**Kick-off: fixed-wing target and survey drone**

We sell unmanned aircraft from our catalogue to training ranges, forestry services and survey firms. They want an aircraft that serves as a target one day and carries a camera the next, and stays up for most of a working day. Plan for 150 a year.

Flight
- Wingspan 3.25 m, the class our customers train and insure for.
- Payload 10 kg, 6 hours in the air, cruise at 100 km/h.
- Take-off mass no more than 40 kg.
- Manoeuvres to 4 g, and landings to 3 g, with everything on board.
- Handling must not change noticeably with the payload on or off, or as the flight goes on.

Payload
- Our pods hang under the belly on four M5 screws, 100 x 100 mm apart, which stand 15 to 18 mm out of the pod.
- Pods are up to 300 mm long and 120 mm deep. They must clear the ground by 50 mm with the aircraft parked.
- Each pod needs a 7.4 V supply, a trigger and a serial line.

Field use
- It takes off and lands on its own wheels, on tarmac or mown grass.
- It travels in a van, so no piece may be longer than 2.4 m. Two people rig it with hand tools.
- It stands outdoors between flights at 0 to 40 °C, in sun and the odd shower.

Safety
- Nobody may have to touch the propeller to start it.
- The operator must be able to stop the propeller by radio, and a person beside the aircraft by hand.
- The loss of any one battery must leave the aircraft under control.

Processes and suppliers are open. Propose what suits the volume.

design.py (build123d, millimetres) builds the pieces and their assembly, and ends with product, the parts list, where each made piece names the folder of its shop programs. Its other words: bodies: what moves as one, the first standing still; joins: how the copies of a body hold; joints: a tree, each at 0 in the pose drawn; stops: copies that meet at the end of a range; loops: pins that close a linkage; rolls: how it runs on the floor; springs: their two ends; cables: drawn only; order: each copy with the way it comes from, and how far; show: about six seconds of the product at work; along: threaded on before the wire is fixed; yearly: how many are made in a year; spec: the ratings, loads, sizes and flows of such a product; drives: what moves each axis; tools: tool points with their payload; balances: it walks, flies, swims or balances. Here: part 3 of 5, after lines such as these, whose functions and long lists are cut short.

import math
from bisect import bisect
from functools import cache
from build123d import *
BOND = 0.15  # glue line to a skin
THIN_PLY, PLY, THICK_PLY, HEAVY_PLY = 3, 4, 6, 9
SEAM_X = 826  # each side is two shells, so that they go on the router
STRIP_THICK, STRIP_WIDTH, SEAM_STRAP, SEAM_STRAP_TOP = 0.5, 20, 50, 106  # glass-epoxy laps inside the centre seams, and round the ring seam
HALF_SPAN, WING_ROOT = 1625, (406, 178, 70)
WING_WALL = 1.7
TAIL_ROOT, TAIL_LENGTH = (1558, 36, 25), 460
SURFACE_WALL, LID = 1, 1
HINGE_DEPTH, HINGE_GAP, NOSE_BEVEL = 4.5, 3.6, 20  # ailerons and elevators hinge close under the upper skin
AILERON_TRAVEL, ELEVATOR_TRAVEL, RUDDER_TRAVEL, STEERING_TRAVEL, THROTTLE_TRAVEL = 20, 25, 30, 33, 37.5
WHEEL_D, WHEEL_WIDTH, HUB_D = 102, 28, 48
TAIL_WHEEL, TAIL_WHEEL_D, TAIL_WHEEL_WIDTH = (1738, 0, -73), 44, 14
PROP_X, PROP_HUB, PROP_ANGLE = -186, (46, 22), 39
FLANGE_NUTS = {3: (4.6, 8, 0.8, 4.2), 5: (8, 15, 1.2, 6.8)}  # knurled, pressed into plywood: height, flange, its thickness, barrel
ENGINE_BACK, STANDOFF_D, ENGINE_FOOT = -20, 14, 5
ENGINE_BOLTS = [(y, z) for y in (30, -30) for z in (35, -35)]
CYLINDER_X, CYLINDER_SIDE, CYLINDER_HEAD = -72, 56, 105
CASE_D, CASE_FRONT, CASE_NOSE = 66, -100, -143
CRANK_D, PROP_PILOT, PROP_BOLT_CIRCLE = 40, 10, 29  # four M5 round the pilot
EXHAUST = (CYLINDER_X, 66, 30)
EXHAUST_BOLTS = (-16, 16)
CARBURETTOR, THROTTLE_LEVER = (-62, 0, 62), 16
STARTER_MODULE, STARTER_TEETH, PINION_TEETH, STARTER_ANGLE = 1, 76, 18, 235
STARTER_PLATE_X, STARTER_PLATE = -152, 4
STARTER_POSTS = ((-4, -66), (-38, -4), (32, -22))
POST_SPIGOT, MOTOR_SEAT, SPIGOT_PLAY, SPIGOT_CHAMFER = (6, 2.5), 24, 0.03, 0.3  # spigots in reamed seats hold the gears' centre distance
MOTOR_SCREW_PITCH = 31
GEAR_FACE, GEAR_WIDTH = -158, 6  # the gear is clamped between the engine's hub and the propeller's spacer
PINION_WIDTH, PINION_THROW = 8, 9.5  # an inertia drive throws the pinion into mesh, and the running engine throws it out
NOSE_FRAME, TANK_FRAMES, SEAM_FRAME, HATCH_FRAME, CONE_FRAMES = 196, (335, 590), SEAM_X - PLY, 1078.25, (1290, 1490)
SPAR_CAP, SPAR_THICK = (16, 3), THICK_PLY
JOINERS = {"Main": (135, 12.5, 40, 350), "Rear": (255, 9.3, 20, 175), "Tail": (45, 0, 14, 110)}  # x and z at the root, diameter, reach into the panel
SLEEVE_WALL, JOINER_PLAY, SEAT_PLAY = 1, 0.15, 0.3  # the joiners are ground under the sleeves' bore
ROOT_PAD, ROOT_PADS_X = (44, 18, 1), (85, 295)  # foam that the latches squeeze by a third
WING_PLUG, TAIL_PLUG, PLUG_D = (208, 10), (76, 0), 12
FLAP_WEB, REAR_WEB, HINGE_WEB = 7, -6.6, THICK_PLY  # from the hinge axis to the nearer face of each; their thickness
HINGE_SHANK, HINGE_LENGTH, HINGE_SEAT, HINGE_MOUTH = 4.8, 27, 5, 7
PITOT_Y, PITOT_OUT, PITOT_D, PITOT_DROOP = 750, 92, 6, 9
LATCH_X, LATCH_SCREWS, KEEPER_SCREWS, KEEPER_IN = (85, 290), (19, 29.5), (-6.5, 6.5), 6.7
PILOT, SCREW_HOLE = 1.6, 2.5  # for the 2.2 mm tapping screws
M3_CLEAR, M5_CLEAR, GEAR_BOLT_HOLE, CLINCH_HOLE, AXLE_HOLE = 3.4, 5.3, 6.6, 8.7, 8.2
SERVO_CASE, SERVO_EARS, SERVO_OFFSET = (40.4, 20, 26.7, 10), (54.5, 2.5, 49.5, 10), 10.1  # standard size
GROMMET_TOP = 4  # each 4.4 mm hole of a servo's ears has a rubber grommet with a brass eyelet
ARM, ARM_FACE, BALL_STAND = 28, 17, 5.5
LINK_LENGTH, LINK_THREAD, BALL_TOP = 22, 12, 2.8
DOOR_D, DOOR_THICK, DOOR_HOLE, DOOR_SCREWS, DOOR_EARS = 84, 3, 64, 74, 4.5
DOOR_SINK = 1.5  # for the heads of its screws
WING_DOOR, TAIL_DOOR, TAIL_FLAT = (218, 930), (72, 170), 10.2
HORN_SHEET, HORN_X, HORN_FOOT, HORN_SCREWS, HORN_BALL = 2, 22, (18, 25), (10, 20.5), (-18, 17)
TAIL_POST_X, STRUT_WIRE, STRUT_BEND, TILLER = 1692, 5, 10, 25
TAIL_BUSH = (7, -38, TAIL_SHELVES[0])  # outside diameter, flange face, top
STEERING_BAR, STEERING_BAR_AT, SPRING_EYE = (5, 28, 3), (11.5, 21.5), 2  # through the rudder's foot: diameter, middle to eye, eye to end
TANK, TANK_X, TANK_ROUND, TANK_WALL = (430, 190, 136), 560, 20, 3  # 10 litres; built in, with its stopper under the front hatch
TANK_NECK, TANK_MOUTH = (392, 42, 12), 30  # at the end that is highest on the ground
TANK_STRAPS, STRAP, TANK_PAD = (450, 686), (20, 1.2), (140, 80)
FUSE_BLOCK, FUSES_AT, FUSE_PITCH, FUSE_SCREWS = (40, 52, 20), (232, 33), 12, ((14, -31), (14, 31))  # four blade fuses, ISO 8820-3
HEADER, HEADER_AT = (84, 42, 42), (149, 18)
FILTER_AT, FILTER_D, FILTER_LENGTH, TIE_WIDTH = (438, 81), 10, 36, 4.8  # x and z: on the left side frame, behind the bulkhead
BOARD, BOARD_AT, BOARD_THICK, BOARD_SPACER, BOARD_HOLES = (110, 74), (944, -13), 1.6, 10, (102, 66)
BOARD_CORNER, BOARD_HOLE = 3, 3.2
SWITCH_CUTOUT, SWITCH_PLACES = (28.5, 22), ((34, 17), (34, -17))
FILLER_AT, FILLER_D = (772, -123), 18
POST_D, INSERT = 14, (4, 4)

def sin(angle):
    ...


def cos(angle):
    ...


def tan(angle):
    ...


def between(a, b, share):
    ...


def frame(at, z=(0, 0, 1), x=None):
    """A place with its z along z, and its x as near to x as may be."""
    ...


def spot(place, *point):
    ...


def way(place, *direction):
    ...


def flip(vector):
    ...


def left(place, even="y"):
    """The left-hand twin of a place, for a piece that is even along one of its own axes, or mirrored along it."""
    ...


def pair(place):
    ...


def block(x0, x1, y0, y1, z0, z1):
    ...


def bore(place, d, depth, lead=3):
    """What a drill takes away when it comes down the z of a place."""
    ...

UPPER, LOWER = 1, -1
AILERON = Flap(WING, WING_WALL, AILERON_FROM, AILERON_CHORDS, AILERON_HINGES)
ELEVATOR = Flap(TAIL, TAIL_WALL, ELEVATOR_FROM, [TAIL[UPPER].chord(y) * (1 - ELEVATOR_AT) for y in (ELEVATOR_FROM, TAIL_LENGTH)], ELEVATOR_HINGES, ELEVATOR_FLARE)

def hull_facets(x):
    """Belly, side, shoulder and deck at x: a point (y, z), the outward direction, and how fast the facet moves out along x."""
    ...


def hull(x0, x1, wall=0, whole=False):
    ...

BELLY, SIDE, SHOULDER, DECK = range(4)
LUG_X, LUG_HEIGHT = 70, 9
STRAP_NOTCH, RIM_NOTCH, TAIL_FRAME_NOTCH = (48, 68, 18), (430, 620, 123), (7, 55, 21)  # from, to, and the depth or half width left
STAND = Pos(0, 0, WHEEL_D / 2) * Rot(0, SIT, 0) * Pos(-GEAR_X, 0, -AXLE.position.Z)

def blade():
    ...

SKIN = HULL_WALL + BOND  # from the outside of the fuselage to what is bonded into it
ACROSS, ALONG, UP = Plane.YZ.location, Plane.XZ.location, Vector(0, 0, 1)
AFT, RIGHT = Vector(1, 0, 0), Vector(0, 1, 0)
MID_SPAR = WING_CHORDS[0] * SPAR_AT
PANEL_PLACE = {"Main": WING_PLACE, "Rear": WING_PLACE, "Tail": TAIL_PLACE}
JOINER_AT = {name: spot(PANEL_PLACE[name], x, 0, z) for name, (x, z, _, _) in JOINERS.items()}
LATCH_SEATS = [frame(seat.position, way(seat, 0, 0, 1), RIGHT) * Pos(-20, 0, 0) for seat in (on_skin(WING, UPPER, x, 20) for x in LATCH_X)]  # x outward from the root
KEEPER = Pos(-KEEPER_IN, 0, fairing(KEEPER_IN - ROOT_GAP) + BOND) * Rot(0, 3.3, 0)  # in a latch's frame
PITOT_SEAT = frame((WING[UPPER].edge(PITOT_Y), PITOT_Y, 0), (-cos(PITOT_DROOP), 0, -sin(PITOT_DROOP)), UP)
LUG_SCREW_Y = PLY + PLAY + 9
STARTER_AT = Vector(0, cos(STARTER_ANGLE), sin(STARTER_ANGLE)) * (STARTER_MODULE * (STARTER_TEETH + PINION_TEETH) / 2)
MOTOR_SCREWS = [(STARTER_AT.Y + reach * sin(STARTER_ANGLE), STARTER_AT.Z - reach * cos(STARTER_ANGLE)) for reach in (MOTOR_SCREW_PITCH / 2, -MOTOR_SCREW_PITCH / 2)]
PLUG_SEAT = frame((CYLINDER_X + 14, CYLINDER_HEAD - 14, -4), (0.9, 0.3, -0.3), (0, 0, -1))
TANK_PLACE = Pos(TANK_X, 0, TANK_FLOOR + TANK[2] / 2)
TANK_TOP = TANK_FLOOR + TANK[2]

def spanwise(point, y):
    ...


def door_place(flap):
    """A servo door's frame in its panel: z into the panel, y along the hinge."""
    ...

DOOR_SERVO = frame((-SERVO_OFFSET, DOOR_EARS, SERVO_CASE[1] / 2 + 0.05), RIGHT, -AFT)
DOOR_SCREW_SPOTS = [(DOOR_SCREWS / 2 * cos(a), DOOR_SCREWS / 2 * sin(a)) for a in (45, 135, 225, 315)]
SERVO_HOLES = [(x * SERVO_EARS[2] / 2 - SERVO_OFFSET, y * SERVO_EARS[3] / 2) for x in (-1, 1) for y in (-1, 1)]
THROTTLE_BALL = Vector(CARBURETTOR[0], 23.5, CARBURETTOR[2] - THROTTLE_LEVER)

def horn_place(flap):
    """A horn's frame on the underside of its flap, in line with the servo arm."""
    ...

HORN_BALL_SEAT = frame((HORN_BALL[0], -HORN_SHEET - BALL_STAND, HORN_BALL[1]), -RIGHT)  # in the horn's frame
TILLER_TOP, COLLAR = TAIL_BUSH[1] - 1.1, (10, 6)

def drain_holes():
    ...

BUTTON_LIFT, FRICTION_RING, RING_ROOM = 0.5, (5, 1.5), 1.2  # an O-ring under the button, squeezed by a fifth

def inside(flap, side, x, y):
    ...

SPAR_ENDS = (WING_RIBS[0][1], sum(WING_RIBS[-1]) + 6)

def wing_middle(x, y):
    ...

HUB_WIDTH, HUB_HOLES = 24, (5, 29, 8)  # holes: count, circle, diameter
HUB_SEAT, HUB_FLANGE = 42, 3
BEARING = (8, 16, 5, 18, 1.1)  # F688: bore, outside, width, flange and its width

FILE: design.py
# ---------------------------------------------------------------- engine mount, starter, tank and board


@cache
def make_engine_standoff():
    with BuildPart() as standoff:
        Cylinder(STANDOFF_D / 2, -ENGINE_BACK, align=(Align.CENTER, Align.CENTER, Align.MIN))
        chamfer(standoff.edges().group_by(Axis.Z)[-1], 0.5)
        Hole(M5_CLEAR / 2)
    return standoff.part


STARTER_POST, STARTER_POST_D = CASE_FRONT - STARTER_PLATE_X - STARTER_PLATE, (8, 4.3)  # between its shoulders; outside and bore


@cache
def make_starter_post():
    (outside, inner), (seat, reach) = STARTER_POST_D, POST_SPIGOT
    with BuildPart() as post:
        with Locations((0, 0, -reach)):
            Cylinder((seat - SPIGOT_PLAY) / 2, STARTER_POST + 2 * reach, align=(Align.CENTER, Align.CENTER, Align.MIN))
        chamfer(post.edges().filter_by(GeomType.CIRCLE), SPIGOT_CHAMFER)
        Cylinder(outside / 2, STARTER_POST, align=(Align.CENTER, Align.CENTER, Align.MIN))
        Hole(inner / 2)
    return post.part


def make_starter_plate():
    with BuildPart() as plate:
        with BuildSketch():
            with BuildLine():
                CenterArc((0, 0), 29, 0, 360)
                CenterArc((STARTER_AT.Y, STARTER_AT.Z), 20, 0, 360)
                for at in STARTER_POSTS:
                    CenterArc(at, 6.5, 0, 360)
            make_hull()
            Circle(CRANK_D / 2 + 2.5, mode=Mode.SUBTRACT)
            with Locations((STARTER_AT.Y, STARTER_AT.Z)):
                Circle(MOTOR_SEAT / 2, mode=Mode.SUBTRACT)
            with Locations(*STARTER_POSTS):
                Circle(POST_SPIGOT[0] / 2, mode=Mode.SUBTRACT)
            with Locations(*MOTOR_SCREWS):
                Circle(M3_CLEAR / 2, mode=Mode.SUBTRACT)
        extrude(amount=STARTER_PLATE)
    return plate.part


BACKLASH, GEAR_TIP, GEAR_LEAD_IN = 0.12, STARTER_MODULE * (STARTER_TEETH + 2), 1.5  # the teeth are bevelled where the pinion enters


def gear_outline(teeth):
    """Involute spur teeth at 20 degrees, one of them on +x."""
    pitch = STARTER_MODULE * teeth / 2
    base, root, tip = pitch * cos(20), pitch - 1.25 * STARTER_MODULE, pitch + STARTER_MODULE

    def half(radius):
        angle = math.acos(min(base / radius, 1))
        return math.degrees((math.pi * STARTER_MODULE / 2 - BACKLASH) / teeth / STARTER_MODULE + tan(20) - math.radians(20) - math.tan(angle) + angle)

    flank = [(radius, half(radius)) for radius in (between(max(base, root), tip, k / 2) for k in range(3))]
    rise, fall = ([Vector(radius * cos(a), side * radius * sin(a)) for radius, a in flank] for side in (-1, 1))
    feet = [point.normalized() * root for point in (rise[0], fall[0])]
    tooth = [Edge.make_three_point_arc(*rise), Edge.make_line(rise[2], fall[2]), Edge.make_three_point_arc(*fall), Edge.make_line(feet[1], feet[0].rotate(Axis.Z, 360 / teeth))]
    tooth += [Edge.make_line(foot, side[0]) for foot, side in zip(feet, (rise, fall)) if base > root]
    return Face(Wire([edge.rotate(Axis.Z, 360 * k / teeth) for k in range(teeth) for edge in tooth]))


def prop_bolts():
    return [(PROP_BOLT_CIRCLE / 2 * cos(a), PROP_BOLT_CIRCLE / 2 * sin(a)) for a in range(45, 360, 90)]


def make_starter_gear():
    with BuildPart() as gear:
        extrude(gear_outline(STARTER_TEETH), amount=GEAR_WIDTH, dir=(0, 0, 1))
        Cone(GEAR_TIP / 2 - GEAR_LEAD_IN, GEAR_TIP / 2 - GEAR_LEAD_IN + GEAR_WIDTH, GEAR_WIDTH, align=(Align.CENTER, Align.CENTER, Align.MIN), mode=Mode.INTERSECT)
        Hole(PROP_PILOT / 2)
        with Locations(*prop_bolts()):
            Hole(M5_CLEAR / 2)
    return gear.part


PROP_SPACER, PROP_BORE = GEAR_FACE - GEAR_WIDTH - PROP_X - PROP_HUB[1] / 2, PROP_PILOT + 0.1


def make_propeller_spacer():
    with BuildPart() as spacer:
        Cylinder(CRANK_D / 2, PROP_SPACER, align=(Align.CENTER, Align.CENTER, Align.MIN))
        chamfer(spacer.edges().group_by(Axis.Z)[-1], 0.5)
        Hole(PROP_BORE / 2)
        with Locations(*prop_bolts()):
            Hole(M5_CLEAR / 2)
    return spacer.part


def tank_body(wall=0):
    x, d, height = TANK_NECK
    with BuildPart() as body:
        Box(*(size - 2 * wall for size in TANK))
        fillet(body.edges(), TANK_ROUND - wall)
        with BuildSketch(Plane.XY.offset(TANK[2] / 2 - 8)):
            with Locations((x - TANK_X, 0)):
                Circle(d / 2 - wall)
        extrude(amount=height + 8 - wall)
        fillet(body.edges().group_by(Axis.Z)[-1], 5 - wall)
        fillet([edge for edge in body.edges().filter_by(GeomType.CIRCLE) if edge.is_closed and abs(edge.center().Z - TANK[2] / 2 + wall) < 0.1], 3 + wall)
    return body.part


STOPPER_PLACE = Pos(TANK_NECK[0], 0, TANK_TOP + TANK_NECK[2])


def make_fuel_tank():
    with BuildPart() as tank:
        add(tank_body())
        add(tank_body(TANK_WALL), mode=Mode.SUBTRACT)
        add(bore(TANK_PLACE.inverse() * STOPPER_PLACE, TANK_MOUTH, 6), mode=Mode.SUBTRACT)
    return tank.part


def make_power_board():
    with BuildPart() as board:
        with BuildSketch():
            RectangleRounded(*BOARD, BOARD_CORNER)
            with GridLocations(*BOARD_HOLES, 2, 2):
                Circle(BOARD_HOLE / 2, mode=Mode.SUBTRACT)
        extrude(amount=BOARD_THICK)
    return board.part


AUTOPILOT, IGNITION, PAD = (82, 50, 16), (60, 70, 24), 4


def foam_pad(size, thick=PAD):
    with BuildPart() as pad:
        with BuildSketch():
            RectangleRounded(*size[:2], 4)
        extrude(amount=thick / 2, both=True)
    return pad.part


def make_autopilot_pad():
    return foam_pad(AUTOPILOT)


def make_ignition_pad():
    return foam_pad(IGNITION)


def make_tank_pad():
    return foam_pad(TANK_PAD)


def make_root_pad():
    return foam_pad(ROOT_PAD, ROOT_PAD[2])


# ---------------------------------------------------------------- bought: fasteners

LOW, HIGH = (Align.CENTER, Align.CENTER, Align.MIN), (Align.CENTER, Align.CENTER, Align.MAX)
CAP_HEADS = {3: (5.5, 3, 2.5), 4: (7, 4, 3), 5: (8.5, 5, 4), 6: (10, 6, 5)}  # ISO 4762: diameter, height, key
BUTTON_HEADS = {3: (5.7, 1.65, 2), 5: (9.5, 2.75, 3), 8: (14, 4.4, 5)}  # ISO 7380
LOCK_NUTS = {3: (5.5, 2.4, 4), 5: (8, 4.7, 6.2), 8: (13, 6.8, 9.2)}  # ISO 7040: across flats, hexagon, height


def turned(*profile):
    """A solid of revolution about z, from its points (radius, z)."""
    with BuildPart() as piece:
        with BuildSketch(Plane.XZ):
            Polygon(*profile, align=None)
        revolve(axis=Axis.Z)
    return piece.part


def socket_screw(d, length, heads):
    across, height, key = heads[d]
    with BuildPart() as screw:
        if heads is CAP_HEADS:
            Cylinder(across / 2, height, align=LOW)
            chamfer(screw.edges().group_by(Axis.Z)[-1], d / 12)
        else:
            add(turned((0, 0), (across / 2, 0), (across / 2, 0.15 * height), (0.42 * across, 0.55 * height), (0.22 * across, height), (0, height)))
        Cylinder(d / 2, length, align=HIGH)
        with BuildSketch(Plane.XY.offset(height)):
            RegularPolygon(key / 2, 6, major_radius=False)
        extrude(amount=-0.55 * height, mode=Mode.SUBTRACT)
    return screw.part


def tapping_screw(length):
    with BuildPart() as screw:
        add(turned((0, -length), (1.1, 1.8 - length), (1.1, 0), (2.1, 0), (2.1, 0.9), (1.2, 1.8), (0, 1.8)))
        with Locations((0, 0, 1.8)), PolarLocations(0, 2, angular_range=180):
            Box(2, 0.5, 2, mode=Mode.SUBTRACT)
    return screw.part


def make_set_screw():
    with BuildPart() as screw:
        add(turned((0, -3), (1.1, -3), (1.5, -2.6), (1.5, 0), (0, 0)))
        with BuildSketch():
            RegularPolygon(1.5 / 2, 6, major_radius=False)
        extrude(amount=-1.2, mode=Mode.SUBTRACT)
    return screw.part


def threaded_rod(length):
    return turned((0, 0), (1.5, 0), (1.5, -length), (0, -length))


def plain_nut(d, flats, height):
    with BuildPart() as nut:
        with BuildSketch():
            RegularPolygon(flats / 2, 6, major_radius=False)
            Circle(d / 2, mode=Mode.SUBTRACT)
        extrude(amount=height)
    return nut.part


def lock_nut(d):
    flats, hexagon, height = LOCK_NUTS[d]
    with BuildPart() as nut:
        with BuildSketch():
            RegularPolygon(flats / 2, 6, major_radius=False)
        extrude(amount=hexagon)
        Cylinder(0.48 * flats, height, align=LOW)
        Hole(d / 2)
    return nut.part


def flange_nut(d):
    height, flange, lip, barrel = FLANGE_NUTS[d]
    r = (barrel + 0.06) / 2
    return turned((d / 2, lip), (flange / 2, lip), (flange / 2, 0), (r, 0), (r, lip - height + 0.3), (r - 0.2, lip - height), (d / 2, lip - height))


def make_blind_nut():
    """A flange nut with a closed end: no screw can reach the tank through it."""
    _, _, lip, barrel = FLANGE_NUTS[5]
    with BuildPart() as nut:
        add(flange_nut(5))
        with Locations((0, 0, lip)):
            Cylinder(barrel / 2 + 1, 1, align=LOW)
    return nut.part


def make_clinch_nut():
    return turned((3, -0.9), (CLINCH_HOLE / 2, -0.9), (CLINCH_HOLE / 2, 0), (5.5, 0), (5.5, 4), (3, 4))


def make_friction_ring():
    with BuildPart() as ring:
        Torus(sum(FRICTION_RING) / 2, FRICTION_RING[1] / 2)
    return ring.part


def make_insert():
    return turned((1.5, 0), (INSERT[0] / 2, 0), (INSERT[0] / 2, -INSERT[1]), (1.5, -INSERT[1]))


# ---------------------------------------------------------------- bought: engine, silencers, propeller and starter

JOURNAL, CRANK_HUB, PILOT_END = (20, -120), 13, -218
STARTER_LUG = 16
SILENCER, SILENCER_STUB, SILENCER_FLANGE = (44, -30, 58, 24), (35, 20, 132), 10  # can: diameter, ends and height over the port; stub: place, diameter, height
THROTTLE_PLACE = frame((CARBURETTOR[0], THROTTLE_BALL.Y - BALL_STAND, CARBURETTOR[2]), RIGHT, -UP)
FUEL_NIPPLE = Vector(CARBURETTOR[0] + 24, -8, CARBURETTOR[2] - 12)


def engine_cylinder():
    """The right cylinder with its fins, exhaust port and sparking plug."""
    base = Plane.XZ.offset(-24).shift_origin((CYLINDER_X, 24, 0))
    with BuildPart() as barrel:
        with BuildSketch(base):
            Circle(21)
        extrude(amount=24 - CYLINDER_HEAD + 8)
        with BuildSketch(base):
            RectangleRounded(50, 50, 6)
        extrude(amount=-14)
        with BuildSketch(*[base.offset(24 - y) for y in range(44, 95, 5)]):
            RectangleRounded(CYLINDER_SIDE, CYLINDER_SIDE, 12)
        extrude(amount=-2)
        with BuildSketch(base.offset(24 - CYLINDER_HEAD)):
            with GridLocations(0, 6, 1, 9):
                Rectangle(CYLINDER_SIDE - 2, 2)
            RectangleRounded(CYLINDER_SIDE - 4, CYLINDER_SIDE - 2, 14, mode=Mode.INTERSECT)
        extrude(amount=9.5)
        with Locations(EXHAUST):
            Box(44, 20, 16, align=HIGH)
            Hole(6, 8)
            with Locations(*[(x, 0) for x in EXHAUST_BOLTS]):
                Hole(5 / 2, 13)
        with Locations(PLUG_SEAT * Pos(0, 0, 4)):
            Cylinder(11, 30, align=LOW, mode=Mode.SUBTRACT)
        with BuildSketch(Plane(PLUG_SEAT * Pos(0, 0, -4))):
            RegularPolygon(14 / 2, 6, major_radius=False)
        extrude(amount=18)
        with Locations(PLUG_SEAT):
            Cylinder(9 / 2, 40, align=LOW)
    return barrel.part


def make_engine():
    with BuildPart() as engine:
        add(ACROSS * turned((0, ENGINE_BACK), (18, ENGINE_BACK), (18, -30), (CASE_D / 2 - 3, -30), (CASE_D / 2, -33), (CASE_D / 2, CASE_FRONT), (22, CASE_FRONT - 12), (18, CASE_NOSE + 14), (18, CASE_NOSE), (JOURNAL[0] / 2 + 0.03, CASE_NOSE), (JOURNAL[0] / 2 + 0.03, JOURNAL[1]), (0, JOURNAL[1])))
        with BuildSketch(Plane.YZ.offset(ENGINE_BACK)):
            for bolt in ENGINE_BOLTS[:2]:
                SlotCenterPoint((0, 0), bolt, STANDOFF_D)
            with Locations(*ENGINE_BOLTS):
                Circle(5.3 / 2, mode=Mode.SUBTRACT)
        extrude(amount=-ENGINE_FOOT)
        barrel = engine_cylinder()
        add([barrel, barrel.mirror(Plane.XZ)])
        with BuildSketch(Plane.YZ.offset(CASE_FRONT)):  # the starter's lugs
            for y, z in STARTER_POSTS:
                SlotCenterPoint((y / 2, z / 2), (y, z), 11)
        extrude(amount=STARTER_LUG)
        with Locations(*[frame((CASE_FRONT, y, z), -AFT) for y, z in STARTER_POSTS]):
            CounterBoreHole(4 / 2, POST_SPIGOT[0] / 2, POST_SPIGOT[1] + 0.5, STARTER_LUG - 1.5)
        x, _, z = CARBURETTOR
        with Locations((x, 0, CASE_D / 2 - 8)):
            Box(40, 26, 18, align=LOW)  # reed block
            Box(32, 28, z - CASE_D / 2 + 16, align=LOW)
        add(Pos(x, 0, z + 8) * turned((8, -6), (10, -6), (10, 4), (13, 9), (11.5, 9), (8, 4)))
        with Locations((x, 0, z + 8)):
            Hole(8, 6)
        with Locations(frame((x, -14, z - 6), -RIGHT)):
            Cylinder(13, 3, align=LOW)  # diaphragm cover
        with Locations(frame(FUEL_NIPPLE, AFT)):
            Cylinder(2, 10, align=HIGH)
        add(bore(THROTTLE_PLACE, 5.06, 12), mode=Mode.SUBTRACT)
    return engine.part


def make_crankshaft():
    """Drawn in the propeller's frame, z forward."""
    back, face, end, pilot = PROP_X - JOURNAL[1] + 0.1, PROP_X - GEAR_FACE, PROP_X - PILOT_END, (PROP_PILOT - SPIGOT_PLAY) / 2
    with BuildPart() as crank:
        add(turned((0, back), (JOURNAL[0] / 2, back), (JOURNAL[0] / 2, face - CRANK_HUB), (CRANK_D / 2, face - CRANK_HUB), (CRANK_D / 2, face), (pilot, face), (pilot, end - 1), (pilot - 1, end), (0, end)))
        with Locations(*[(x, y, face) for x, y in prop_bolts()]):
            Hole(5 / 2, CRANK_HUB)
    return crank.part


def make_throttle_lever():
    with BuildPart() as lever:
        with BuildSketch():
            SlotCenterPoint((THROTTLE_LEVER / 2, 0), (0, 0), 8)
            with Locations((THROTTLE_LEVER, 0)):
                Circle(3 / 2, mode=Mode.SUBTRACT)
        extrude(amount=-3)
        Cylinder(5 / 2, 11.9, align=HIGH)
    return lever.part


def make_silencer():
    d, x0, x1, z = SILENCER
    stub_x, stub_d, stub_top = SILENCER_STUB
    with BuildPart() as silencer:
        with BuildSketch(Plane.YZ.offset(x0)):
            with Locations((0, z)):
                Circle(d / 2)
        extrude(amount=x1 - x0)
        fillet(silencer.edges().filter_by(GeomType.CIRCLE), 3)
        Box(44, 20, SILENCER_FLANGE, align=LOW)
        with Locations((stub_x, 0, z)):
            Cylinder(stub_d / 2, stub_top - z, align=LOW)
            Cylinder(stub_d / 2 - 1.2, stub_top, align=LOW, mode=Mode.SUBTRACT)
        with Locations(*[(x, 0, z + d / 2) for x in EXHAUST_BOLTS]):
            CounterBoreHole(5.3 / 2, 9.4 / 2, z + d / 2 - SILENCER_FLANGE)
        Cylinder(6, z, align=LOW, mode=Mode.SUBTRACT)
    return silencer.part


CAP_OUTLET = (22, 0, 48)


def make_plug_cap():
    with BuildPart() as cap:
        add(turned((4.5, 14), (9, 14), (9, 30), (8, 32), (8, 54), (6, 57), (0, 57), (0, 40.5), (4.5, 40.5)))
        with Locations(frame(CAP_OUTLET, AFT)):
            Cylinder(5, CAP_OUTLET[0] - 4, align=HIGH)
    return cap.part


def make_propeller():
    with BuildPart() as propeller:
        Cylinder(PROP_HUB[0] / 2, PROP_HUB[1])
        with PolarLocations(0, 2):
            add(blade())
        Box(700, 100, PROP_HUB[1], mode=Mode.INTERSECT)
        Hole(PROP_BORE / 2)
        with Locations(*prop_bolts()):
            Hole(5.2 / 2)
    return propeller.part


PROP_WASHER = 4


def make_propeller_washer():
    with BuildPart() as washer:
        add(turned((5.05, 0), (20, 0), (20, PROP_WASHER - 1), (19, PROP_WASHER), (5.05, PROP_WASHER)))
        with Locations(*prop_bolts()):
            Hole(5.3 / 2)
    return washer.part


STARTER_MOTOR, STARTER_SHAFT, SHAFT_COLLAR = (36, 44), 6, (9, 2)
PINION_TIP = STARTER_MODULE * (PINION_TEETH + 2)


def make_starter_motor():
    """Motor and planetary stage in one case, its face on z = 0; the pinion rests in its spigot."""
    with BuildPart() as motor:
        Cylinder(STARTER_MOTOR[0] / 2, STARTER_MOTOR[1], align=HIGH)
        chamfer(motor.edges().group_by(Axis.Z)[0], 2.5)
        Cylinder((MOTOR_SEAT - SPIGOT_PLAY) / 2, STARTER_PLATE, align=LOW)
        chamfer(motor.edges().group_by(Axis.Z)[-1], 0.4)
        with Locations((0, 0, STARTER_PLATE)):
            CounterBoreHole((STARTER_SHAFT + 0.06) / 2, PINION_TIP / 2 + 0.5, STARTER_PLATE + SHAFT_COLLAR[1] + 0.05, STARTER_PLATE + 20)
        with GridLocations(MOTOR_SCREW_PITCH, 0, 2, 1):
            Hole(3 / 2, 6)
    return motor.part

def make_starter_shaft():
    """The pinion runs out along it, on a steep thread and against a light spring, between two collars."""
    r, (collar, width), end = STARTER_SHAFT / 2, SHAFT_COLLAR, PINION_WIDTH + PINION_THROW
    return turned((0, -19.9), (r, -19.9), (r, -width), (collar / 2, -width), (collar / 2, 0), (r, 0), (r, end), (collar / 2, end), (collar / 2, end + width), (0, end + width))


def make_starter_pinion():
    with BuildPart() as pinion:
        extrude(gear_outline(PINION_TEETH), amount=PINION_WIDTH, dir=(0, 0, 1))
        Cone(PINION_TIP / 2 - GEAR_LEAD_IN + PINION_WIDTH, PINION_TIP / 2 - GEAR_LEAD_IN, PINION_WIDTH, align=LOW, mode=Mode.INTERSECT)
        Hole((STARTER_SHAFT + 0.06) / 2)
    return pinion.part


# ---------------------------------------------------------------- bought: servos, links, hinges and latches


def make_servo():
    length, width, below, above = SERVO_CASE
    with BuildPart() as case:
        with BuildSketch(Plane.XY.offset(-below)):
            with Locations((-SERVO_OFFSET, 0)):
                RectangleRounded(length, width, 1.5)
        extrude(amount=below + above)
        with BuildSketch():
            with Locations((-SERVO_OFFSET, 0)):
                RectangleRounded(SERVO_EARS[0], width - 1, 1.5)
        extrude(amount=SERVO_EARS[1])
        with Locations(*SERVO_HOLES):
            Cylinder(2.8, GROMMET_TOP, align=LOW)
            Cylinder(SCREW_HOLE / 2, GROMMET_TOP, align=LOW, mode=Mode.SUBTRACT)
        Cylinder(6.5, above + 1.5, align=LOW)
        with Locations((0, 0, above + 1.5)):
            Hole(6.06 / 2, 8)
    return case.part


def make_servo_arm():
    with BuildPart() as arm:
        with BuildSketch(Plane.XY.offset(ARM_FACE)):
            SlotCenterPoint((ARM / 2, 0), (0, 0), 7)
            Circle(5)
            with Locations((ARM, 0)):
                Circle(3 / 2, mode=Mode.SUBTRACT)
        extrude(amount=-3)
        with Locations((0, 0, ARM_FACE)):
            Cylinder(4.5, 5.3, align=HIGH)
            Cylinder(6 / 2, ARM_FACE - SERVO_CASE[3] + 6.4, align=HIGH)  # 25-tooth spline
    return arm.part


BALL_D = 7


def make_link_socket():
    with BuildPart() as socket:
        Cylinder(5, 3.2)
        with Locations((6, 0, 0)):
            Box(6, 5, 3.2)
        with Locations(frame((LINK_LENGTH, 0, 0), AFT)):
            Cylinder(2.8, LINK_LENGTH - 8, align=HIGH)
            Hole(3 / 2, LINK_THREAD)
        Sphere(BALL_D / 2 + 0.03, mode=Mode.SUBTRACT)
    return socket.part


def make_link_ball():
    with BuildPart() as ball:
        Sphere(BALL_D / 2)
        add(turned((0, 0), (2.3, 0), (2.3, -3.5), (3, -BALL_STAND), (0, -BALL_STAND)))
        split(bisect_by=Plane.XY.offset(BALL_TOP), keep=Keep.BOTTOM)
        Hole(3.1 / 2)
    return ball.part


def hinge_leaf(fork):
    """Half a pin hinge: its knuckle is on the y axis and its ribbed shank runs along x."""
    with BuildPart() as leaf:
        with BuildSketch(Plane.XZ):
            Circle(1.9)
            with Locations((3, 0)):
                Rectangle(6, 2.4)
        extrude(amount=2, both=True)
        add(ACROSS * turned((0, 4.5), (HINGE_SHANK / 2, 5.5), (HINGE_SHANK / 2, HINGE_LENGTH - 6), (1, HINGE_LENGTH), (0, HINGE_LENGTH)))
        with Locations(*([(0, 0)] if fork else [(0, 1.7), (0, -1.7)])):
            Box(5.4, 1.9 if fork else 1.6, 5, mode=Mode.SUBTRACT)
        Cylinder(0.75 if fork else 0.78, 4, rotation=(90, 0, 0), mode=Mode.ADD if fork else Mode.SUBTRACT)
    return leaf.part


def make_hinge_fork():
    return hinge_leaf(True)


def make_hinge_eye():
    return hinge_leaf(False)


def hatch_hinge_leaf(moving):
    """A leaf of a 36 mm butt hinge: the pin lies along y, the leaf hangs down beside it."""
    with BuildPart() as leaf:
        with BuildSketch(Plane.XZ):
            Circle(1.6)
            with Locations((-0.55 if moving else 0.55, -5)):
                Rectangle(0.8, 10)
        extrude(amount=18, both=True)
        with Locations(*([(0, 12.95), (0, -12.95)] if moving else [(0, 0)])):
            Box(5, 12.1 if moving else 14, 3.6, mode=Mode.SUBTRACT)
        Cylinder(0.78 if moving else 0.75, 36, rotation=(90, 0, 0), mode=Mode.SUBTRACT if moving else Mode.ADD)
    return leaf.part


LATCH_WIRE, KEEPER_HOOK = (2, 4.8, 9.5), 3  # diameter, height, half width; the hook's inner face from the keeper's middle


def make_wing_latch():
    """Base, over-centre lever, loop and safety catch, drawn shut as one piece"""
    d, z, half = LATCH_WIRE
    catch = spot(KEEPER, KEEPER_HOOK, 0, z - KEEPER.position.Z).X - d / 2
    with BuildPart() as latch:
        with BuildSketch():
            with Locations((25, 0)):
                RectangleRounded(32, 15, 2)
        extrude(amount=7)
        chamfer(latch.edges().group_by(Axis.Z)[-1], 1)
        with BuildSketch(Plane.XZ):  # the sprung catch hooks over the lever's end
            Polygon((40, 0), (42, 0), (42, 6.5), (40, 8.2), (38, 8.2), (38, 6), (40, 6), align=None)
        extrude(amount=2.5, both=True)
        with BuildSketch(Plane.XY.offset(1)):
            with Locations((sum(LATCH_SCREWS) / 2, 0)):
                SlotCenterToCenter(LATCH_SCREWS[1] - LATCH_SCREWS[0], 6.5)
        extrude(amount=7, mode=Mode.SUBTRACT)
        with Locations(*[(x, 0, 1) for x in LATCH_SCREWS]):
            Hole(SCREW_HOLE / 2)
        with BuildLine():
            loop = FilletPolyline((15, -6, z), (15, -half, z), (catch, -half, z), (catch, half, z), (15, half, z), (15, 6, z), radius=2)
        with BuildSketch(Plane((15, -6, z), z_dir=(0, -1, 0))):
            Circle(d / 2)
        sweep(path=loop)
    return latch.part


def make_latch_keeper():
    with BuildPart() as keeper:
        with BuildSketch():
            RectangleRounded(8, 19, 1.5)
            with Locations(*[(0, y) for y in KEEPER_SCREWS]):
                Circle(SCREW_HOLE / 2, mode=Mode.SUBTRACT)
        extrude(amount=1)
        with BuildSketch(Plane.XZ):
            Polygon((KEEPER_HOOK, 0), (4, 0), (4, 6), (3.4, 6.6), (1.6, 6.6), (1.6, 5.7), (KEEPER_HOOK, 5.7), align=None)
        extrude(amount=3, both=True)
    return keeper.part


PLUG_LENGTH, PLUG_SPIGOT = 14, (8.8, 7)


def make_root_socket():
    with BuildPart() as socket:
        add(turned((0, -PLUG_LENGTH), (PLUG_D / 2, -PLUG_LENGTH), (PLUG_D / 2, 0), (5.1, 0), (4.6, -0.5), (4.6, -8), (0, -8)))
        with Locations((4.4, 0, -1)):
            Box(1.4, 1.6, 7, align=HIGH)  # key
    return socket.part


def make_root_plug():
    d, length = PLUG_SPIGOT
    with BuildPart() as plug:
        add(turned((0, -length), (d / 2 - 0.5, -length), (d / 2, 0.5 - length), (d / 2, 0), (PLUG_D / 2, 0), (PLUG_D / 2, PLUG_LENGTH), (0, PLUG_LENGTH)))
        with Locations((4.4, 0, 0)):
            Box(2, 2, length, align=HIGH, mode=Mode.SUBTRACT)
    return plug.part


def joiner_length(name):
    return 2 * (JOINERS[name][3] + (TAIL_ROOT if name == "Tail" else WING_ROOT)[1]) - 1


def joiner_sizes(name):
    """Ground outside, and bore."""
    d = JOINERS[name][2]
    return d - JOINER_PLAY, d - (4 if name == "Main" else 3)


def joiner(name):
    (outside, inner), length = joiner_sizes(name), joiner_length(name)
    return turned((inner / 2, 0), (outside / 2 - 0.6, 0), (outside / 2, 2), (outside / 2, length - 2), (outside / 2 - 0.6, length), (inner / 2, length))


SEAM_STRIPS = {  # between the frames: facet, from, to
    "Nose keel strip": (BELLY, HEAVY_PLY + 3, NOSE_FRAME), "Tank keel strip": (BELLY, TANK_FRAMES[0] + THICK_PLY, SEAM_X - SEAM_STRAP / 2),
    "Bay keel strip": (BELLY, SEAM_X + SEAM_STRAP / 2, HATCH_FRAME), "Front cone keel strip": (BELLY, HATCH_FRAME + PLY, CONE_FRAMES[0]),
    "Rear cone keel strip": (BELLY, CONE_FRAMES[0] + PLY, CONE_FRAMES[1]), "Nose crown strip": (DECK, HEAVY_PLY + 3, NOSE_FRAME),
    "Front cone crown strip": (DECK, HATCH_FRAME + PLY, CONE_FRAMES[0]), "Rear cone crown strip": (DECK, CONE_FRAMES[0] + PLY, CONE_FRAMES[1]),
}


def seam_strip(name):
    """A strip as it lies inside the centre seam, half on each shell."""
    facet, start, end = SEAM_STRIPS[name]
    count, sections = round((end - start) / 28), []
    for x in (between(start + 1, end - 1, k / count) for k in range(count + 1)):
        point, n, rate = hull_facets(x)[facet]
        corners = [(side * STRIP_WIDTH / 2, inset) for inset, sides in ((SKIN, (-1, 0, 1)), (SKIN + STRIP_THICK, (1, 0, -1))) for side in sides]
        sections.append(Wire.make_polygon([(x, y, point.Y - (n.X * (abs(y) - point.X) + inset * math.hypot(1, rate)) / n.Y) for y, inset in corners]))
    return Solid.make_loft(sections)


def make_seam_strap():
    """A strip round the seam frames, which the front and the tail shells both lap; the drains are drilled on through it."""
    x0, x1 = SEAM_X - SEAM_STRAP / 2, SEAM_X + SEAM_STRAP / 2
    with BuildPart() as band:
        add(hull(x0 - 10, x1 + 10, SKIN, True))
        add(hull(x0 - 20, x1 + 20, SKIN + STRIP_THICK, True), mode=Mode.SUBTRACT)
        add(block(x0, x1, -200, 200, -200, SEAM_STRAP_TOP), mode=Mode.INTERSECT)
        add(block(x0 - 1, x0 + STRAP_NOTCH[2], -200, 200, *STRAP_NOTCH[:2]), mode=Mode.SUBTRACT)
        add([bore(place, d, depth) for seat, d, depth in drain_holes() for place in pair(seat)], mode=Mode.SUBTRACT)
    return band.part


def make_spar_cap():
    with BuildPart() as cap:
        Box(SPAR_CAP[0], SPAR_ENDS[1] - SPAR_ENDS[0], SPAR_CAP[1])
    return cap.part


PITOT_LENGTH = PITOT_OUT + 32


def make_pitot_tube():
    with BuildPart() as probe:
        add(turned((0, 0), (PITOT_D / 2, 0), (PITOT_D / 2, PITOT_LENGTH - 6), (2.3, PITOT_LENGTH - 2), (1, PITOT_LENGTH), (0.7, PITOT_LENGTH), (0.7, PITOT_LENGTH - 20), (0, PITOT_LENGTH - 20)))
        with Locations((1.6, 0), (-1.6, 0)):
            Cylinder(1, 6, align=HIGH)
    return probe.part


# ---------------------------------------------------------------- bought: wheels


TYRE_STRETCH = 0.03


def make_tyre():
    shoulder, bead = HUB_D / 2 + 0.05, HUB_WIDTH - 2 * HUB_FLANGE
    with BuildPart() as tyre:
        with BuildSketch(Plane.XZ) as section:
            with Locations(((WHEEL_D / 2 + shoulder) / 2, 0)):
                Rectangle(WHEEL_D / 2 - shoulder, WHEEL_WIDTH)
            fillet(section.vertices().group_by(Axis.X)[-1], WHEEL_WIDTH * 0.47)
            fillet(section.vertices().group_by(Axis.X)[0], (WHEEL_WIDTH - bead) / 2 - 0.1)
            with Locations((HUB_SEAT / 2 * (1 - TYRE_STRETCH) + 3, 0)):
                Rectangle(6, bead)
        revolve(axis=Axis.Z)
    return tyre.part


def make_bearing_outer_ring():
    _, d, width, flange, lip = BEARING
    return turned((5.3, 0.1), (6.9, 0.1), (6.9, 0), (flange / 2, 0), (flange / 2, lip), (d / 2, lip), (d / 2, width), (6.9, width), (6.9, width - 0.1), (5.3, width - 0.1), (5.3, 3.52), (6.32, 3.52), (6.32, 1.48), (5.3, 1.48))


def make_bearing_inner_ring():
    r, width = BEARING[0] / 2, BEARING[2]
    return turned((r, 0), (5.2, 0), (5.2, 1.5), (6.3, 1.5), (6.3, 3.5), (5.2, 3.5), (5.2, width), (r, width))  # with its row of balls


def make_tail_wheel():
    with BuildPart() as wheel:
        Cylinder(TAIL_WHEEL_D / 2, TAIL_WHEEL_WIDTH - 1)
        fillet(wheel.edges().filter_by(GeomType.CIRCLE), 6)
        Cylinder(6, TAIL_WHEEL_WIDTH)
        Hole((STRUT_WIRE + 0.15) / 2)
    return wheel.part


def make_tail_bush():
    d, face, top = TAIL_BUSH
    bore_r = (STRUT_WIRE + 0.1) / 2
    return turned((bore_r, -1), (COLLAR[0] / 2, -1), (COLLAR[0] / 2, 0), (d / 2, 0), (d / 2, top - face), (bore_r, top - face))


COLLAR_SCREW = frame((STRUT_WIRE / 2 + 3, 0, COLLAR[1] / 2), AFT)


def collar(arms):
    with BuildPart() as ring:
        Cylinder(COLLAR[0] / 2, COLLAR[1], align=LOW)
        if arms:
            with BuildSketch():
                SlotCenterToCenter(2 * TILLER, 6)
                with Locations((TILLER, 0), (-TILLER, 0)):
                    Circle(SPRING_EYE / 2, mode=Mode.SUBTRACT)
            extrude(amount=1.4)
        Hole((STRUT_WIRE + 0.04) / 2)
        add(bore(COLLAR_SCREW, 3, 4, 0), mode=Mode.SUBTRACT)
    return ring.part


# ---------------------------------------------------------------- bought: fuel fittings and equipment

STOPPER_TUBES = {"feed": 0, "vent": 90, "fill": 270}  # the way each points
STOPPER_OUTLET, STOPPER_SQUEEZE, STOPPER_NIPPLE = (22, 9), 0.75, 20
PICK_UP, PICK_UPS = (12, 24), {"feed": 1, "fill": -1}  # the side on which each lies; the tank is emptied through the filler
NIPPLE_Y = 6


def make_tank_stopper():
    r = TANK_MOUTH / 2 + STOPPER_SQUEEZE
    with BuildPart() as stopper:
        add(turned((0, 3), (r + 2, 3), (r + 2, 0), (r, 0), (r, -7), (r - 2, -9), (0, -9)))
        with Locations(*[(0, side * NIPPLE_Y) for side in PICK_UPS.values()]):
            Cylinder(2, STOPPER_NIPPLE, align=HIGH)
        with Locations(*[Rot(0, 0, angle) for angle in STOPPER_TUBES.values()]):
            with Locations((6, 0, 0)):
                Cylinder(2.5, STOPPER_OUTLET[1] + 2.5, align=LOW)
            with Locations(frame((STOPPER_OUTLET[0], 0, STOPPER_OUTLET[1]), AFT)):
                Cylinder(2, STOPPER_OUTLET[0] - 6, align=HIGH)
    return stopper.part


def make_fuel_pick_up():
    """It lies loose on its hose, and follows the fuel."""
    d, length = PICK_UP
    return turned((1, 0), (2, 0), (2, 7), (d / 2, 8), (d / 2, length - 2), (d / 2 - 2, length), (1, length))


def cased(size, radius=2):
    """A closed unit that stands on z = 0."""
    with BuildPart() as case:
        Box(*size, align=LOW)
        fillet(case.edges(), radius)
    return case.part


HEADER_NIPPLES = (30, -30)


def make_header_tank():
    with BuildPart() as header:
        add(cased(HEADER, 6))
        with Locations(*[(x, 0, HEADER[2]) for x in HEADER_NIPPLES]):
            Cylinder(5, 3, align=LOW)
            Cylinder(2, 9, align=LOW)
    return header.part


FILLER_DEPTH, VENT_DEPTH = 14, 12


def make_fuel_filter():
    half = FILTER_LENGTH / 2
    return turned((1, -half), (2, -half), (2, 8 - half), (FILTER_D / 2, 10 - half), (FILTER_D / 2, half - 10), (2, half - 8), (2, half), (1, half))


def make_filler():
    with BuildPart() as filler:
        add(turned((0, -FILLER_DEPTH), (2, -FILLER_DEPTH), (2, -7), (FILLER_D / 2, -7), (FILLER_D / 2, 0), (16, 0), (16, 2), (14.5, 3), (11, 3), (11, 8), (10, 9), (0, 9)))
        with Locations((0, 0, 9)):
            Box(24, 3, 2, align=HIGH, mode=Mode.SUBTRACT)
    return filler.part


def make_vent_nipple():
    return turned((1.2, -VENT_DEPTH), (2, -VENT_DEPTH), (2, -5), (3, -5), (3, 0), (5, 0), (5, 2), (2, 2), (2, 6), (1.2, 6))


def grommet(hole, inner):
    neck, lip = hole / 2, hole / 2 + 2
    return turned((inner / 2, -2), (lip, -2), (lip, 0), (neck, 0), (neck, HEAVY_PLY), (lip, HEAVY_PLY), (lip - 1, HEAVY_PLY + 2), (inner / 2, HEAVY_PLY + 2))


def strap(width, height, radius, breadth=STRAP[0]):
    """A band round something so wide and high, and round the floor under it."""
    with BuildPart() as band:
        for grow, mode in ((STRAP[1], Mode.ADD), (0, Mode.SUBTRACT)):
            with BuildSketch(Plane.YZ) as loop:
                with Locations((0, (height - PLY) / 2)):
                    Rectangle(width + 2 * grow, height + PLY + 2 * grow)
                fillet(loop.vertices().group_by(Axis.Y)[-1], radius + grow)
            extrude(amount=breadth / 2, both=True, mode=mode)
    return band.part


CUT_OFF, START_RELAY, RECEIVER, RADIO, AIRSPEED, GPS = (36, 20, 10), (44, 28, 14), (46, 26, 14), (52, 28, 12), (24, 16, 10), (50, 14)


FUSE_EAR, FUSE_TERMINAL = 3.5, 15


def make_fuse_block():
    with BuildPart() as holder:
        add(cased(FUSE_BLOCK))
        with BuildSketch():
            SlotCenterPoint((FUSE_SCREWS[0][0], 0), FUSE_SCREWS[0], 10)
            with Locations(*FUSE_SCREWS):
                Circle(M3_CLEAR / 2, mode=Mode.SUBTRACT)
        extrude(amount=FUSE_EAR)
        with Locations((0, 0, FUSE_BLOCK[2])), GridLocations(0, FUSE_PITCH, 1, 4):
            Box(19, 5, 6, align=LOW)  # the fuses pull out upward
            with Locations((FUSE_TERMINAL, 0), (-FUSE_TERMINAL, 0)):
                Box(6.3, 0.8, 6, align=LOW)
    return holder.part


def make_autopilot():
    with BuildPart() as unit:
        add(cased(AUTOPILOT, 3))
        with Locations((0, 0, AUTOPILOT[2])), GridLocations(14, 30, 5, 2):
            Box(10, 4, 3, align=HIGH, mode=Mode.SUBTRACT)  # keyed sockets
    return unit.part


def radio(size):
    with BuildPart() as unit:
        add(cased(size))
        with Locations((6 - size[0] / 2, 6, size[2])):
            Cylinder(3, 8, align=LOW)
            Cylinder(1.5, 46, align=LOW)  # aerial
    return unit.part


def make_satellite_receiver():
    with BuildPart() as puck:
        Cylinder(GPS[0] / 2, GPS[1], align=LOW)
        fillet(puck.edges().group_by(Axis.Z)[-1], 5)
    return puck.part


ROCKER_TABS, TOGGLE_TABS = (5.5, 26), (5, 5.25, 28)  # x, and y, of the terminals, and their depth


def make_rocker_switch():
    length, width = (size - 0.4 for size in SWITCH_CUTOUT)
    with BuildPart() as switch:
        Box(31, 25, 2, align=LOW)
        Box(length, width, 17, align=HIGH)
        with BuildSketch(Plane.XZ):  # snap wedges
            Polygon((length / 2 - 0.1, -THIN_PLY + 0.4), (length / 2 + 0.7, -THIN_PLY - 0.5), (length / 2 - 0.1, -9), align=None)
            mirror(about=Plane.YZ)
        extrude(amount=4, both=True)
        with BuildSketch(Plane.XZ):
            Polygon((-12, 2), (12, 2), (12, 7), (0, 3.5), (-12, 3.5), align=None)
        extrude(amount=9, both=True)
        with GridLocations(2 * ROCKER_TABS[0], 0, 2, 1):
            Box(0.8, 6.3, ROCKER_TABS[1], align=HIGH)
    return switch.part


def make_toggle_switch():
    with BuildPart() as switch:
        add(turned((0, 0), (6, 0), (6, 12), (1.8, 12), (2.8, 27), (2, 29), (0, 29)))
        Box(29, 19, 20, align=HIGH)
        with GridLocations(2 * TOGGLE_TABS[0], 2 * TOGGLE_TABS[1], 2, 2):
            Box(0.8, 6.3, TOGGLE_TABS[2], align=HIGH)
    return switch.part


SOCKET_BACK = 10


def make_payload_socket():
    return turned((0, -SOCKET_BACK), (6, -SOCKET_BACK), (6, 0), (7.5, 0), (7.5, 2), (6, 2), (6, 9.5), (4.5, 9.5), (4.5, 2), (0, 2))


# ---------------------------------------------------------------- putting it together

PLACES, BODIES, JOINS, JOINTS, LOOPS, DRIVES, SPRINGS = {}, {"airframe": []}, [], [], [], [], []
FORWARD, LEFT, DOWN, ORIGIN = -AFT, -RIGHT, -UP, Location()


def world(point):
    return [round(value, 4) for value in spot(STAND, *point)]


def heading(direction):
    return [round(value, 6) for value in way(STAND, *Vector(direction).normalized())]


def join(copy, others, how="glue"):
    JOINS.extend([copy, other, how] for other in ([others] if isinstance(others, str) else others))


def hinge(name, place, travel=None, on="airframe", **more):
    """A hinge about the z of a place; the body that it moves has its name."""
    JOINTS.append({"name": name, "type": "hinge", "on": on, "moves": name, "at": world(place.position), "axis": heading(way(place, 0, 0, 1)), **({"range": list(travel)} if travel else {}), **more})


class Group:
    """Pieces that go together aside, in order. Places and moves are given in the frame of base, for the right side."""

    def __init__(self, name, base=ORIGIN, on_left=False, body="airframe"):
        self.base, self.on_left, self.body, self.steps = base, on_left, body, []
        self.side = "Left" if on_left else "Right"
        self.name = f"{name} {len(GROUPS) + 1}"
        GROUPS.append(self)

    def at(self, place, even="y"):
        return left(self.base * place, even) if self.on_left else self.base * place

    def lay(self, piece, place, to=(), how="glue", even="y", body=None):
        PLACES.setdefault(piece, []).append(self.at(place, even))
        copy = f"{piece}-{len(PLACES[piece])}"
        join(copy, to, how)
        if (body or self.body) != "airframe":
            BODIES.setdefault(body or self.body, []).append(copy)
        return copy

    def put(self, copies, *moves, **more):
        """The next step; its moves lead from the place outward."""
        moves = [flip(way(self.base, *move)) if self.on_left else way(self.base, *move) for move in moves]
        if len(moves) == 1:
            more.update({"from": heading(moves[0]), "travel": round(moves[0].length, 1)})
        elif moves:
            more["path"] = [[round(value, 4) for value in way(STAND, *move)] for move in moves]
        self.steps.append({"put": copies, **more})

    def fit(self, piece, place, *moves, **more):
        copy = self.lay(piece, place, **more)
        self.put([copy], *moves)
        return copy

    def screw(self, piece, places, travel=20, **more):
        """Copies that come down the z of their places."""
        return [self.fit(piece, place, way(place, 0, 0, travel), **more) for place in places]

    def take(self, group, *moves):
        self.steps.append({"group": group.name, "steps": group.steps})
        self.put(["@" + group.name], *moves)

    def strap(self, piece, place, to):
        self.put([self.lay(piece, place, to, "tie")], in_place="tied")


GROUPS = []


def across(x, thick=PLY):
    return Pos(x + thick / 2, 0, 0) * ACROSS


def level(top, thick=PLY):
    return Pos(0, 0, top - thick / 2)


def backing_place(seat, wall):
    """A block inside a skin, under two screws that stand along x about the seat."""
    return seat * Pos(0, 0, -wall - BOND - THICK_PLY / 2)


class Linkage:
    """A servo, its arm, and the rod with two ball links that leads to a horn. Places are in the frame of base, for the right side."""

    def __init__(self, name, base, on_left, servo, far_ball, arm_turn=-90):
        self.name, self.base, self.on_left, self.servo = name, base, on_left, servo
        self.arm = servo * Rot(0, 0, arm_turn)
        self.balls = (self.arm * Pos(ARM, 0, ARM_FACE + BALL_STAND), far_ball)
        self.run = far_ball.position - self.balls[0].position
        self.way = self.run.normalized()
        self.middle = frame(self.balls[0].position + self.run / 2, self.way)
        self.tube_length = round(self.run.length - 2 * (LINK_LENGTH + 4))

    def fit_servo(self, group, *moves, screws="Tapping screw"):
        units = [group.lay("Servo", self.servo), group.lay("Servo arm", self.arm, body=f"{self.name} servo")]
        group.put(units, *moves)
        group.screw(screws, [self.servo * Pos(x, y, GROMMET_TOP) for x, y in SERVO_HOLES])
        self.units = units

    def fit_link(self, group, end):
        ball, inward = self.balls[end], self.way * (1, -1)[end]
        z = way(ball, 0, 0, 1)
        socket = group.lay("Link socket", frame(ball.position, z - inward * z.dot(inward), inward), body=f"{self.name} rod")
        group.put([socket, group.lay("Link ball", ball, body=(f"{self.name} servo", self.name)[end])], inward * -(LINK_THREAD + 2))

    def rod(self, piece, length, ends=(0, 1)):
        group = Group("pushrod", self.base, self.on_left, f"{self.name} rod")
        if piece.endswith("tube"):
            carbon = group.fit(piece, self.middle * Pos(0, 0, -length / 2))
            for end in (self.middle, self.middle * Rot(180, 0, 0)):
                socket = group.screw("Threaded spacer", [end * Pos(0, 0, length / 2 - BOARD_SPACER)], to=carbon) if piece == "Pushrod tube" else carbon
                group.screw("Stud 30", [end * Pos(0, 0, self.run.length / 2 - LINK_LENGTH + LINK_THREAD - 1)], to=socket)
        else:
            group.fit(piece, self.middle * Pos(0, 0, length / 2))
        for ball, inward in zip(self.balls, (self.way, -self.way)):
            group.fit("Jam nut", frame(ball.position + inward * LINK_LENGTH, inward), inward * -(LINK_THREAD + 4))
        for end in ends:
            self.fit_link(group, end)
        return group

    def bolt(self, group, end, nut=False):
        body, ball = (f"{self.name} servo", self.name)[end], self.balls[end]
        group.screw("Button screw 16" if nut else "Button screw 12", [ball * Pos(0, 0, BALL_TOP)], body=body)
        if nut:
            group.screw("Lock nut M3", [ball * Rot(180, 0, 0) * Pos(0, 0, BALL_STAND + HORN_SHEET)], 5, body=body)

    def declare(self, group, axis, travel):
        """The joints: the surface on its axis, the arm on its servo, and the rod between them."""
        ball, far = (group.at(place) for place in self.balls)
        hinge(self.name, group.at(axis), (-travel, travel))
        hinge(f"{self.name} servo", group.at(self.servo))
        JOINTS.append({"name": f"{self.name} rod", "type": "ball", "on": f"{self.name} servo", "moves": f"{self.name} rod", "at": world(ball.position), "axis": heading(far.position - ball.position), "range": {"tilt": [-60, 60], "lean": [-60, 60], "turn": [-10, 10]}})
        LOOPS.append({"between": [f"{self.name} rod", self.name], "type": "ball", "at": world(far.position), "axis": heading(way(far, 0, 0, 1))})
        arm, lever = (abs((end.position - pivot.position).cross(self.way).dot(way(pivot, 0, 0, 1))) for end, pivot in zip(self.balls, (self.servo, axis)))
        ratio = lever / arm
        DRIVES.append({"joint": self.name, "by": self.units, "rated": round(SERVO_TORQUE[0] * ratio, 2), "peak": round(SERVO_TORQUE[1] * ratio, 2), "speed": round(SERVO_SPEED / ratio)})


SERVO_TORQUE, SERVO_SPEED = (1.1, 3.2), 400  # N m held without end, and stalled; degrees a second
HINGE_AXIS = Rot(-90, 0, 0)
HORN_BLOCK = Pos(0, sum(HORN_SCREWS) / 2, 0) * Rot(0, 0, 90)


def fit_hinges(group, places, fixed_way, web, post):
    for place in places:
        leaves = [group.lay("Hinge eye", place, web), group.lay("Hinge fork", place * fixed_way * Rot(0, 0, 180), post, body="airframe")]
        group.put(leaves, FORWARD * 40)


def fit_horn(group, piece, place, shell):
    group.screw(piece, [place], to=shell)
    group.screw("Tapping screw", [place * Pos(0, y, HORN_SHEET) for y in HORN_SCREWS])


def fit_flap(panel, flap, kind, rear):
    """Builds an aileron or elevator, hangs it on its panel, and links it to its servo."""
    side, name, horn = panel.side, f"{panel.side.lower()} {kind}", horn_place(flap)
    group = Group(kind, panel.base * flap.place, panel.on_left, name)
    shell = group.fit(f"{side} {kind} shell", ORIGIN)
    web = group.fit(f"{kind.title()} web", across(FLAP_WEB, HINGE_WEB), UP * 30, to=shell, even="z")
    group.fit("Backing block", backing_place(horn * HORN_BLOCK, SURFACE_WALL), UP * 30, to=shell)
    group.fit(f"{kind.title()} lid", level(HINGE_DEPTH, LID), UP * 10, to=[shell, web], even="z")
    fit_hinges(group, [Pos(0, y, 0) for y in flap.hinges], flap.place.inverse() * flap.level, web, rear)
    fit_horn(group, f"{side} horn", horn, shell)
    panel.take(group, way(flap.level, 60, 0, 0))

    door = door_place(flap)
    link = Linkage(name, panel.base, panel.on_left, door * DOOR_SERVO, flap.place * horn * HORN_BALL_SEAT)
    mount = Group("servo door", panel.base, panel.on_left)
    mount.fit(f"{side} servo door", door)
    link.fit_servo(mount, way(door, 0, 0, 45))
    panel.take(mount, way(door, 0, 0, -50))
    panel.screw("Tapping screw", [door * frame((x, y, DOOR_SINK - DOOR_THICK), DOWN) for x, y in DOOR_SCREW_SPOTS])
    panel.take(link.rod("Stud 50", 50), way(door, 0, 6, 0), way(door, 0, 0, -40))
    link.bolt(panel, 0)
    link.bolt(panel, 1, nut=True)
    link.declare(panel, flap.place * HINGE_AXIS, AILERON_TRAVEL if flap is AILERON else ELEVATOR_TRAVEL)


def with_nuts(piece, place, nut, seats, base=ORIGIN, on_left=False, even="y"):
    group = Group("plate", base, on_left)
    plate = group.fit(piece, place, even=even)
    group.screw(nut, seats, to=plate, how="press")
    return group, plate


def back_latches(top, skin):
    for seat in LATCH_SEATS:
        top.fit("Backing block", backing_place(seat * Pos(sum(LATCH_SCREWS) / 2, 0, 0), WING_WALL), DOWN * 40, to=skin)


def back_lug(top, skin):
    under = Vector(LUG_X, LUG_SCREW_Y, min(inside(ELEVATOR, UPPER, LUG_X + x, LUG_SCREW_Y) for x in (-8, 8)) - PLY)
    group, backing = with_nuts("Lug block", Pos(under + UP * PLY / 2), "Flange nut M3", [frame(under, DOWN)], top.base, top.on_left)
    join(backing, skin)
    top.take(group, DOWN * 40)


def fit_skins(panel, flap, kind, skeleton, fit_backing):
    """Closes a panel with its two skins."""
    top, bottom = Group("skin", panel.base, panel.on_left), Group("skin", panel.base, panel.on_left)
    upper = top.fit(f"{panel.side} {kind} top", ORIGIN, to=skeleton[UPPER])
    fit_backing(top, upper)
    lower = bottom.fit(f"{panel.side} {kind} bottom", ORIGIN, to=skeleton[LOWER] + [upper])
    bottom.fit("Door ring", door_place(flap) * Pos(0, 0, 0.05 + flap.wall + BOND + THICK_PLY / 2), UP * 30, to=lower)
    panel.take(top, UP * 70)
    panel.take(bottom, DOWN * 50)


def sleeve_place(name):
    return PANEL_PLACE[name].inverse() * spanwise(JOINER_AT[name], (TAIL_ROOT if name == "Tail" else WING_ROOT)[1] + 0.2)


def fit_sleeve(panel, name, ribs):
    place, reach = sleeve_place(name), JOINERS[name][3]
    sleeve = panel.fit(f"{name} sleeve", place, way(place, 0, 0, -reach - 5), to=ribs)
    panel.fit(f"{name} sleeve stop", place * Pos(0, 0, reach + 0.05), way(place, 0, 0, 10), UP * 60, to=sleeve)


def fit_plug(panel, at, y, rib):
    place = panel.base.inverse() * spanwise(at, y)
    return panel.fit("Root plug", place, way(place, 0, 0, -20), to=rib)


WING_RIB_NAMES = ("Wing root rib", "Wing rib A", "Wing rib B", "Wing rib C", "Wing rib D", "Wing rib E", "Wing tip rib")
TAIL_RIB_NAMES = ("Tail root rib", "Tail rib A", "Tail rib B", "Tail tip rib")
SPAR_WEB = Pos(MID_SPAR, 0, 0) * ACROSS
AIRSPEED_PLACE = frame((MID_SPAR + SPAR_THICK / 2 + BOND, WING_DOOR[1], wing_middle(MID_SPAR, WING_DOOR[1])), AFT, RIGHT)  # beside the servo door
PITOT_PLACE = PITOT_SEAT * Pos(0, 0, PITOT_OUT - PITOT_LENGTH)
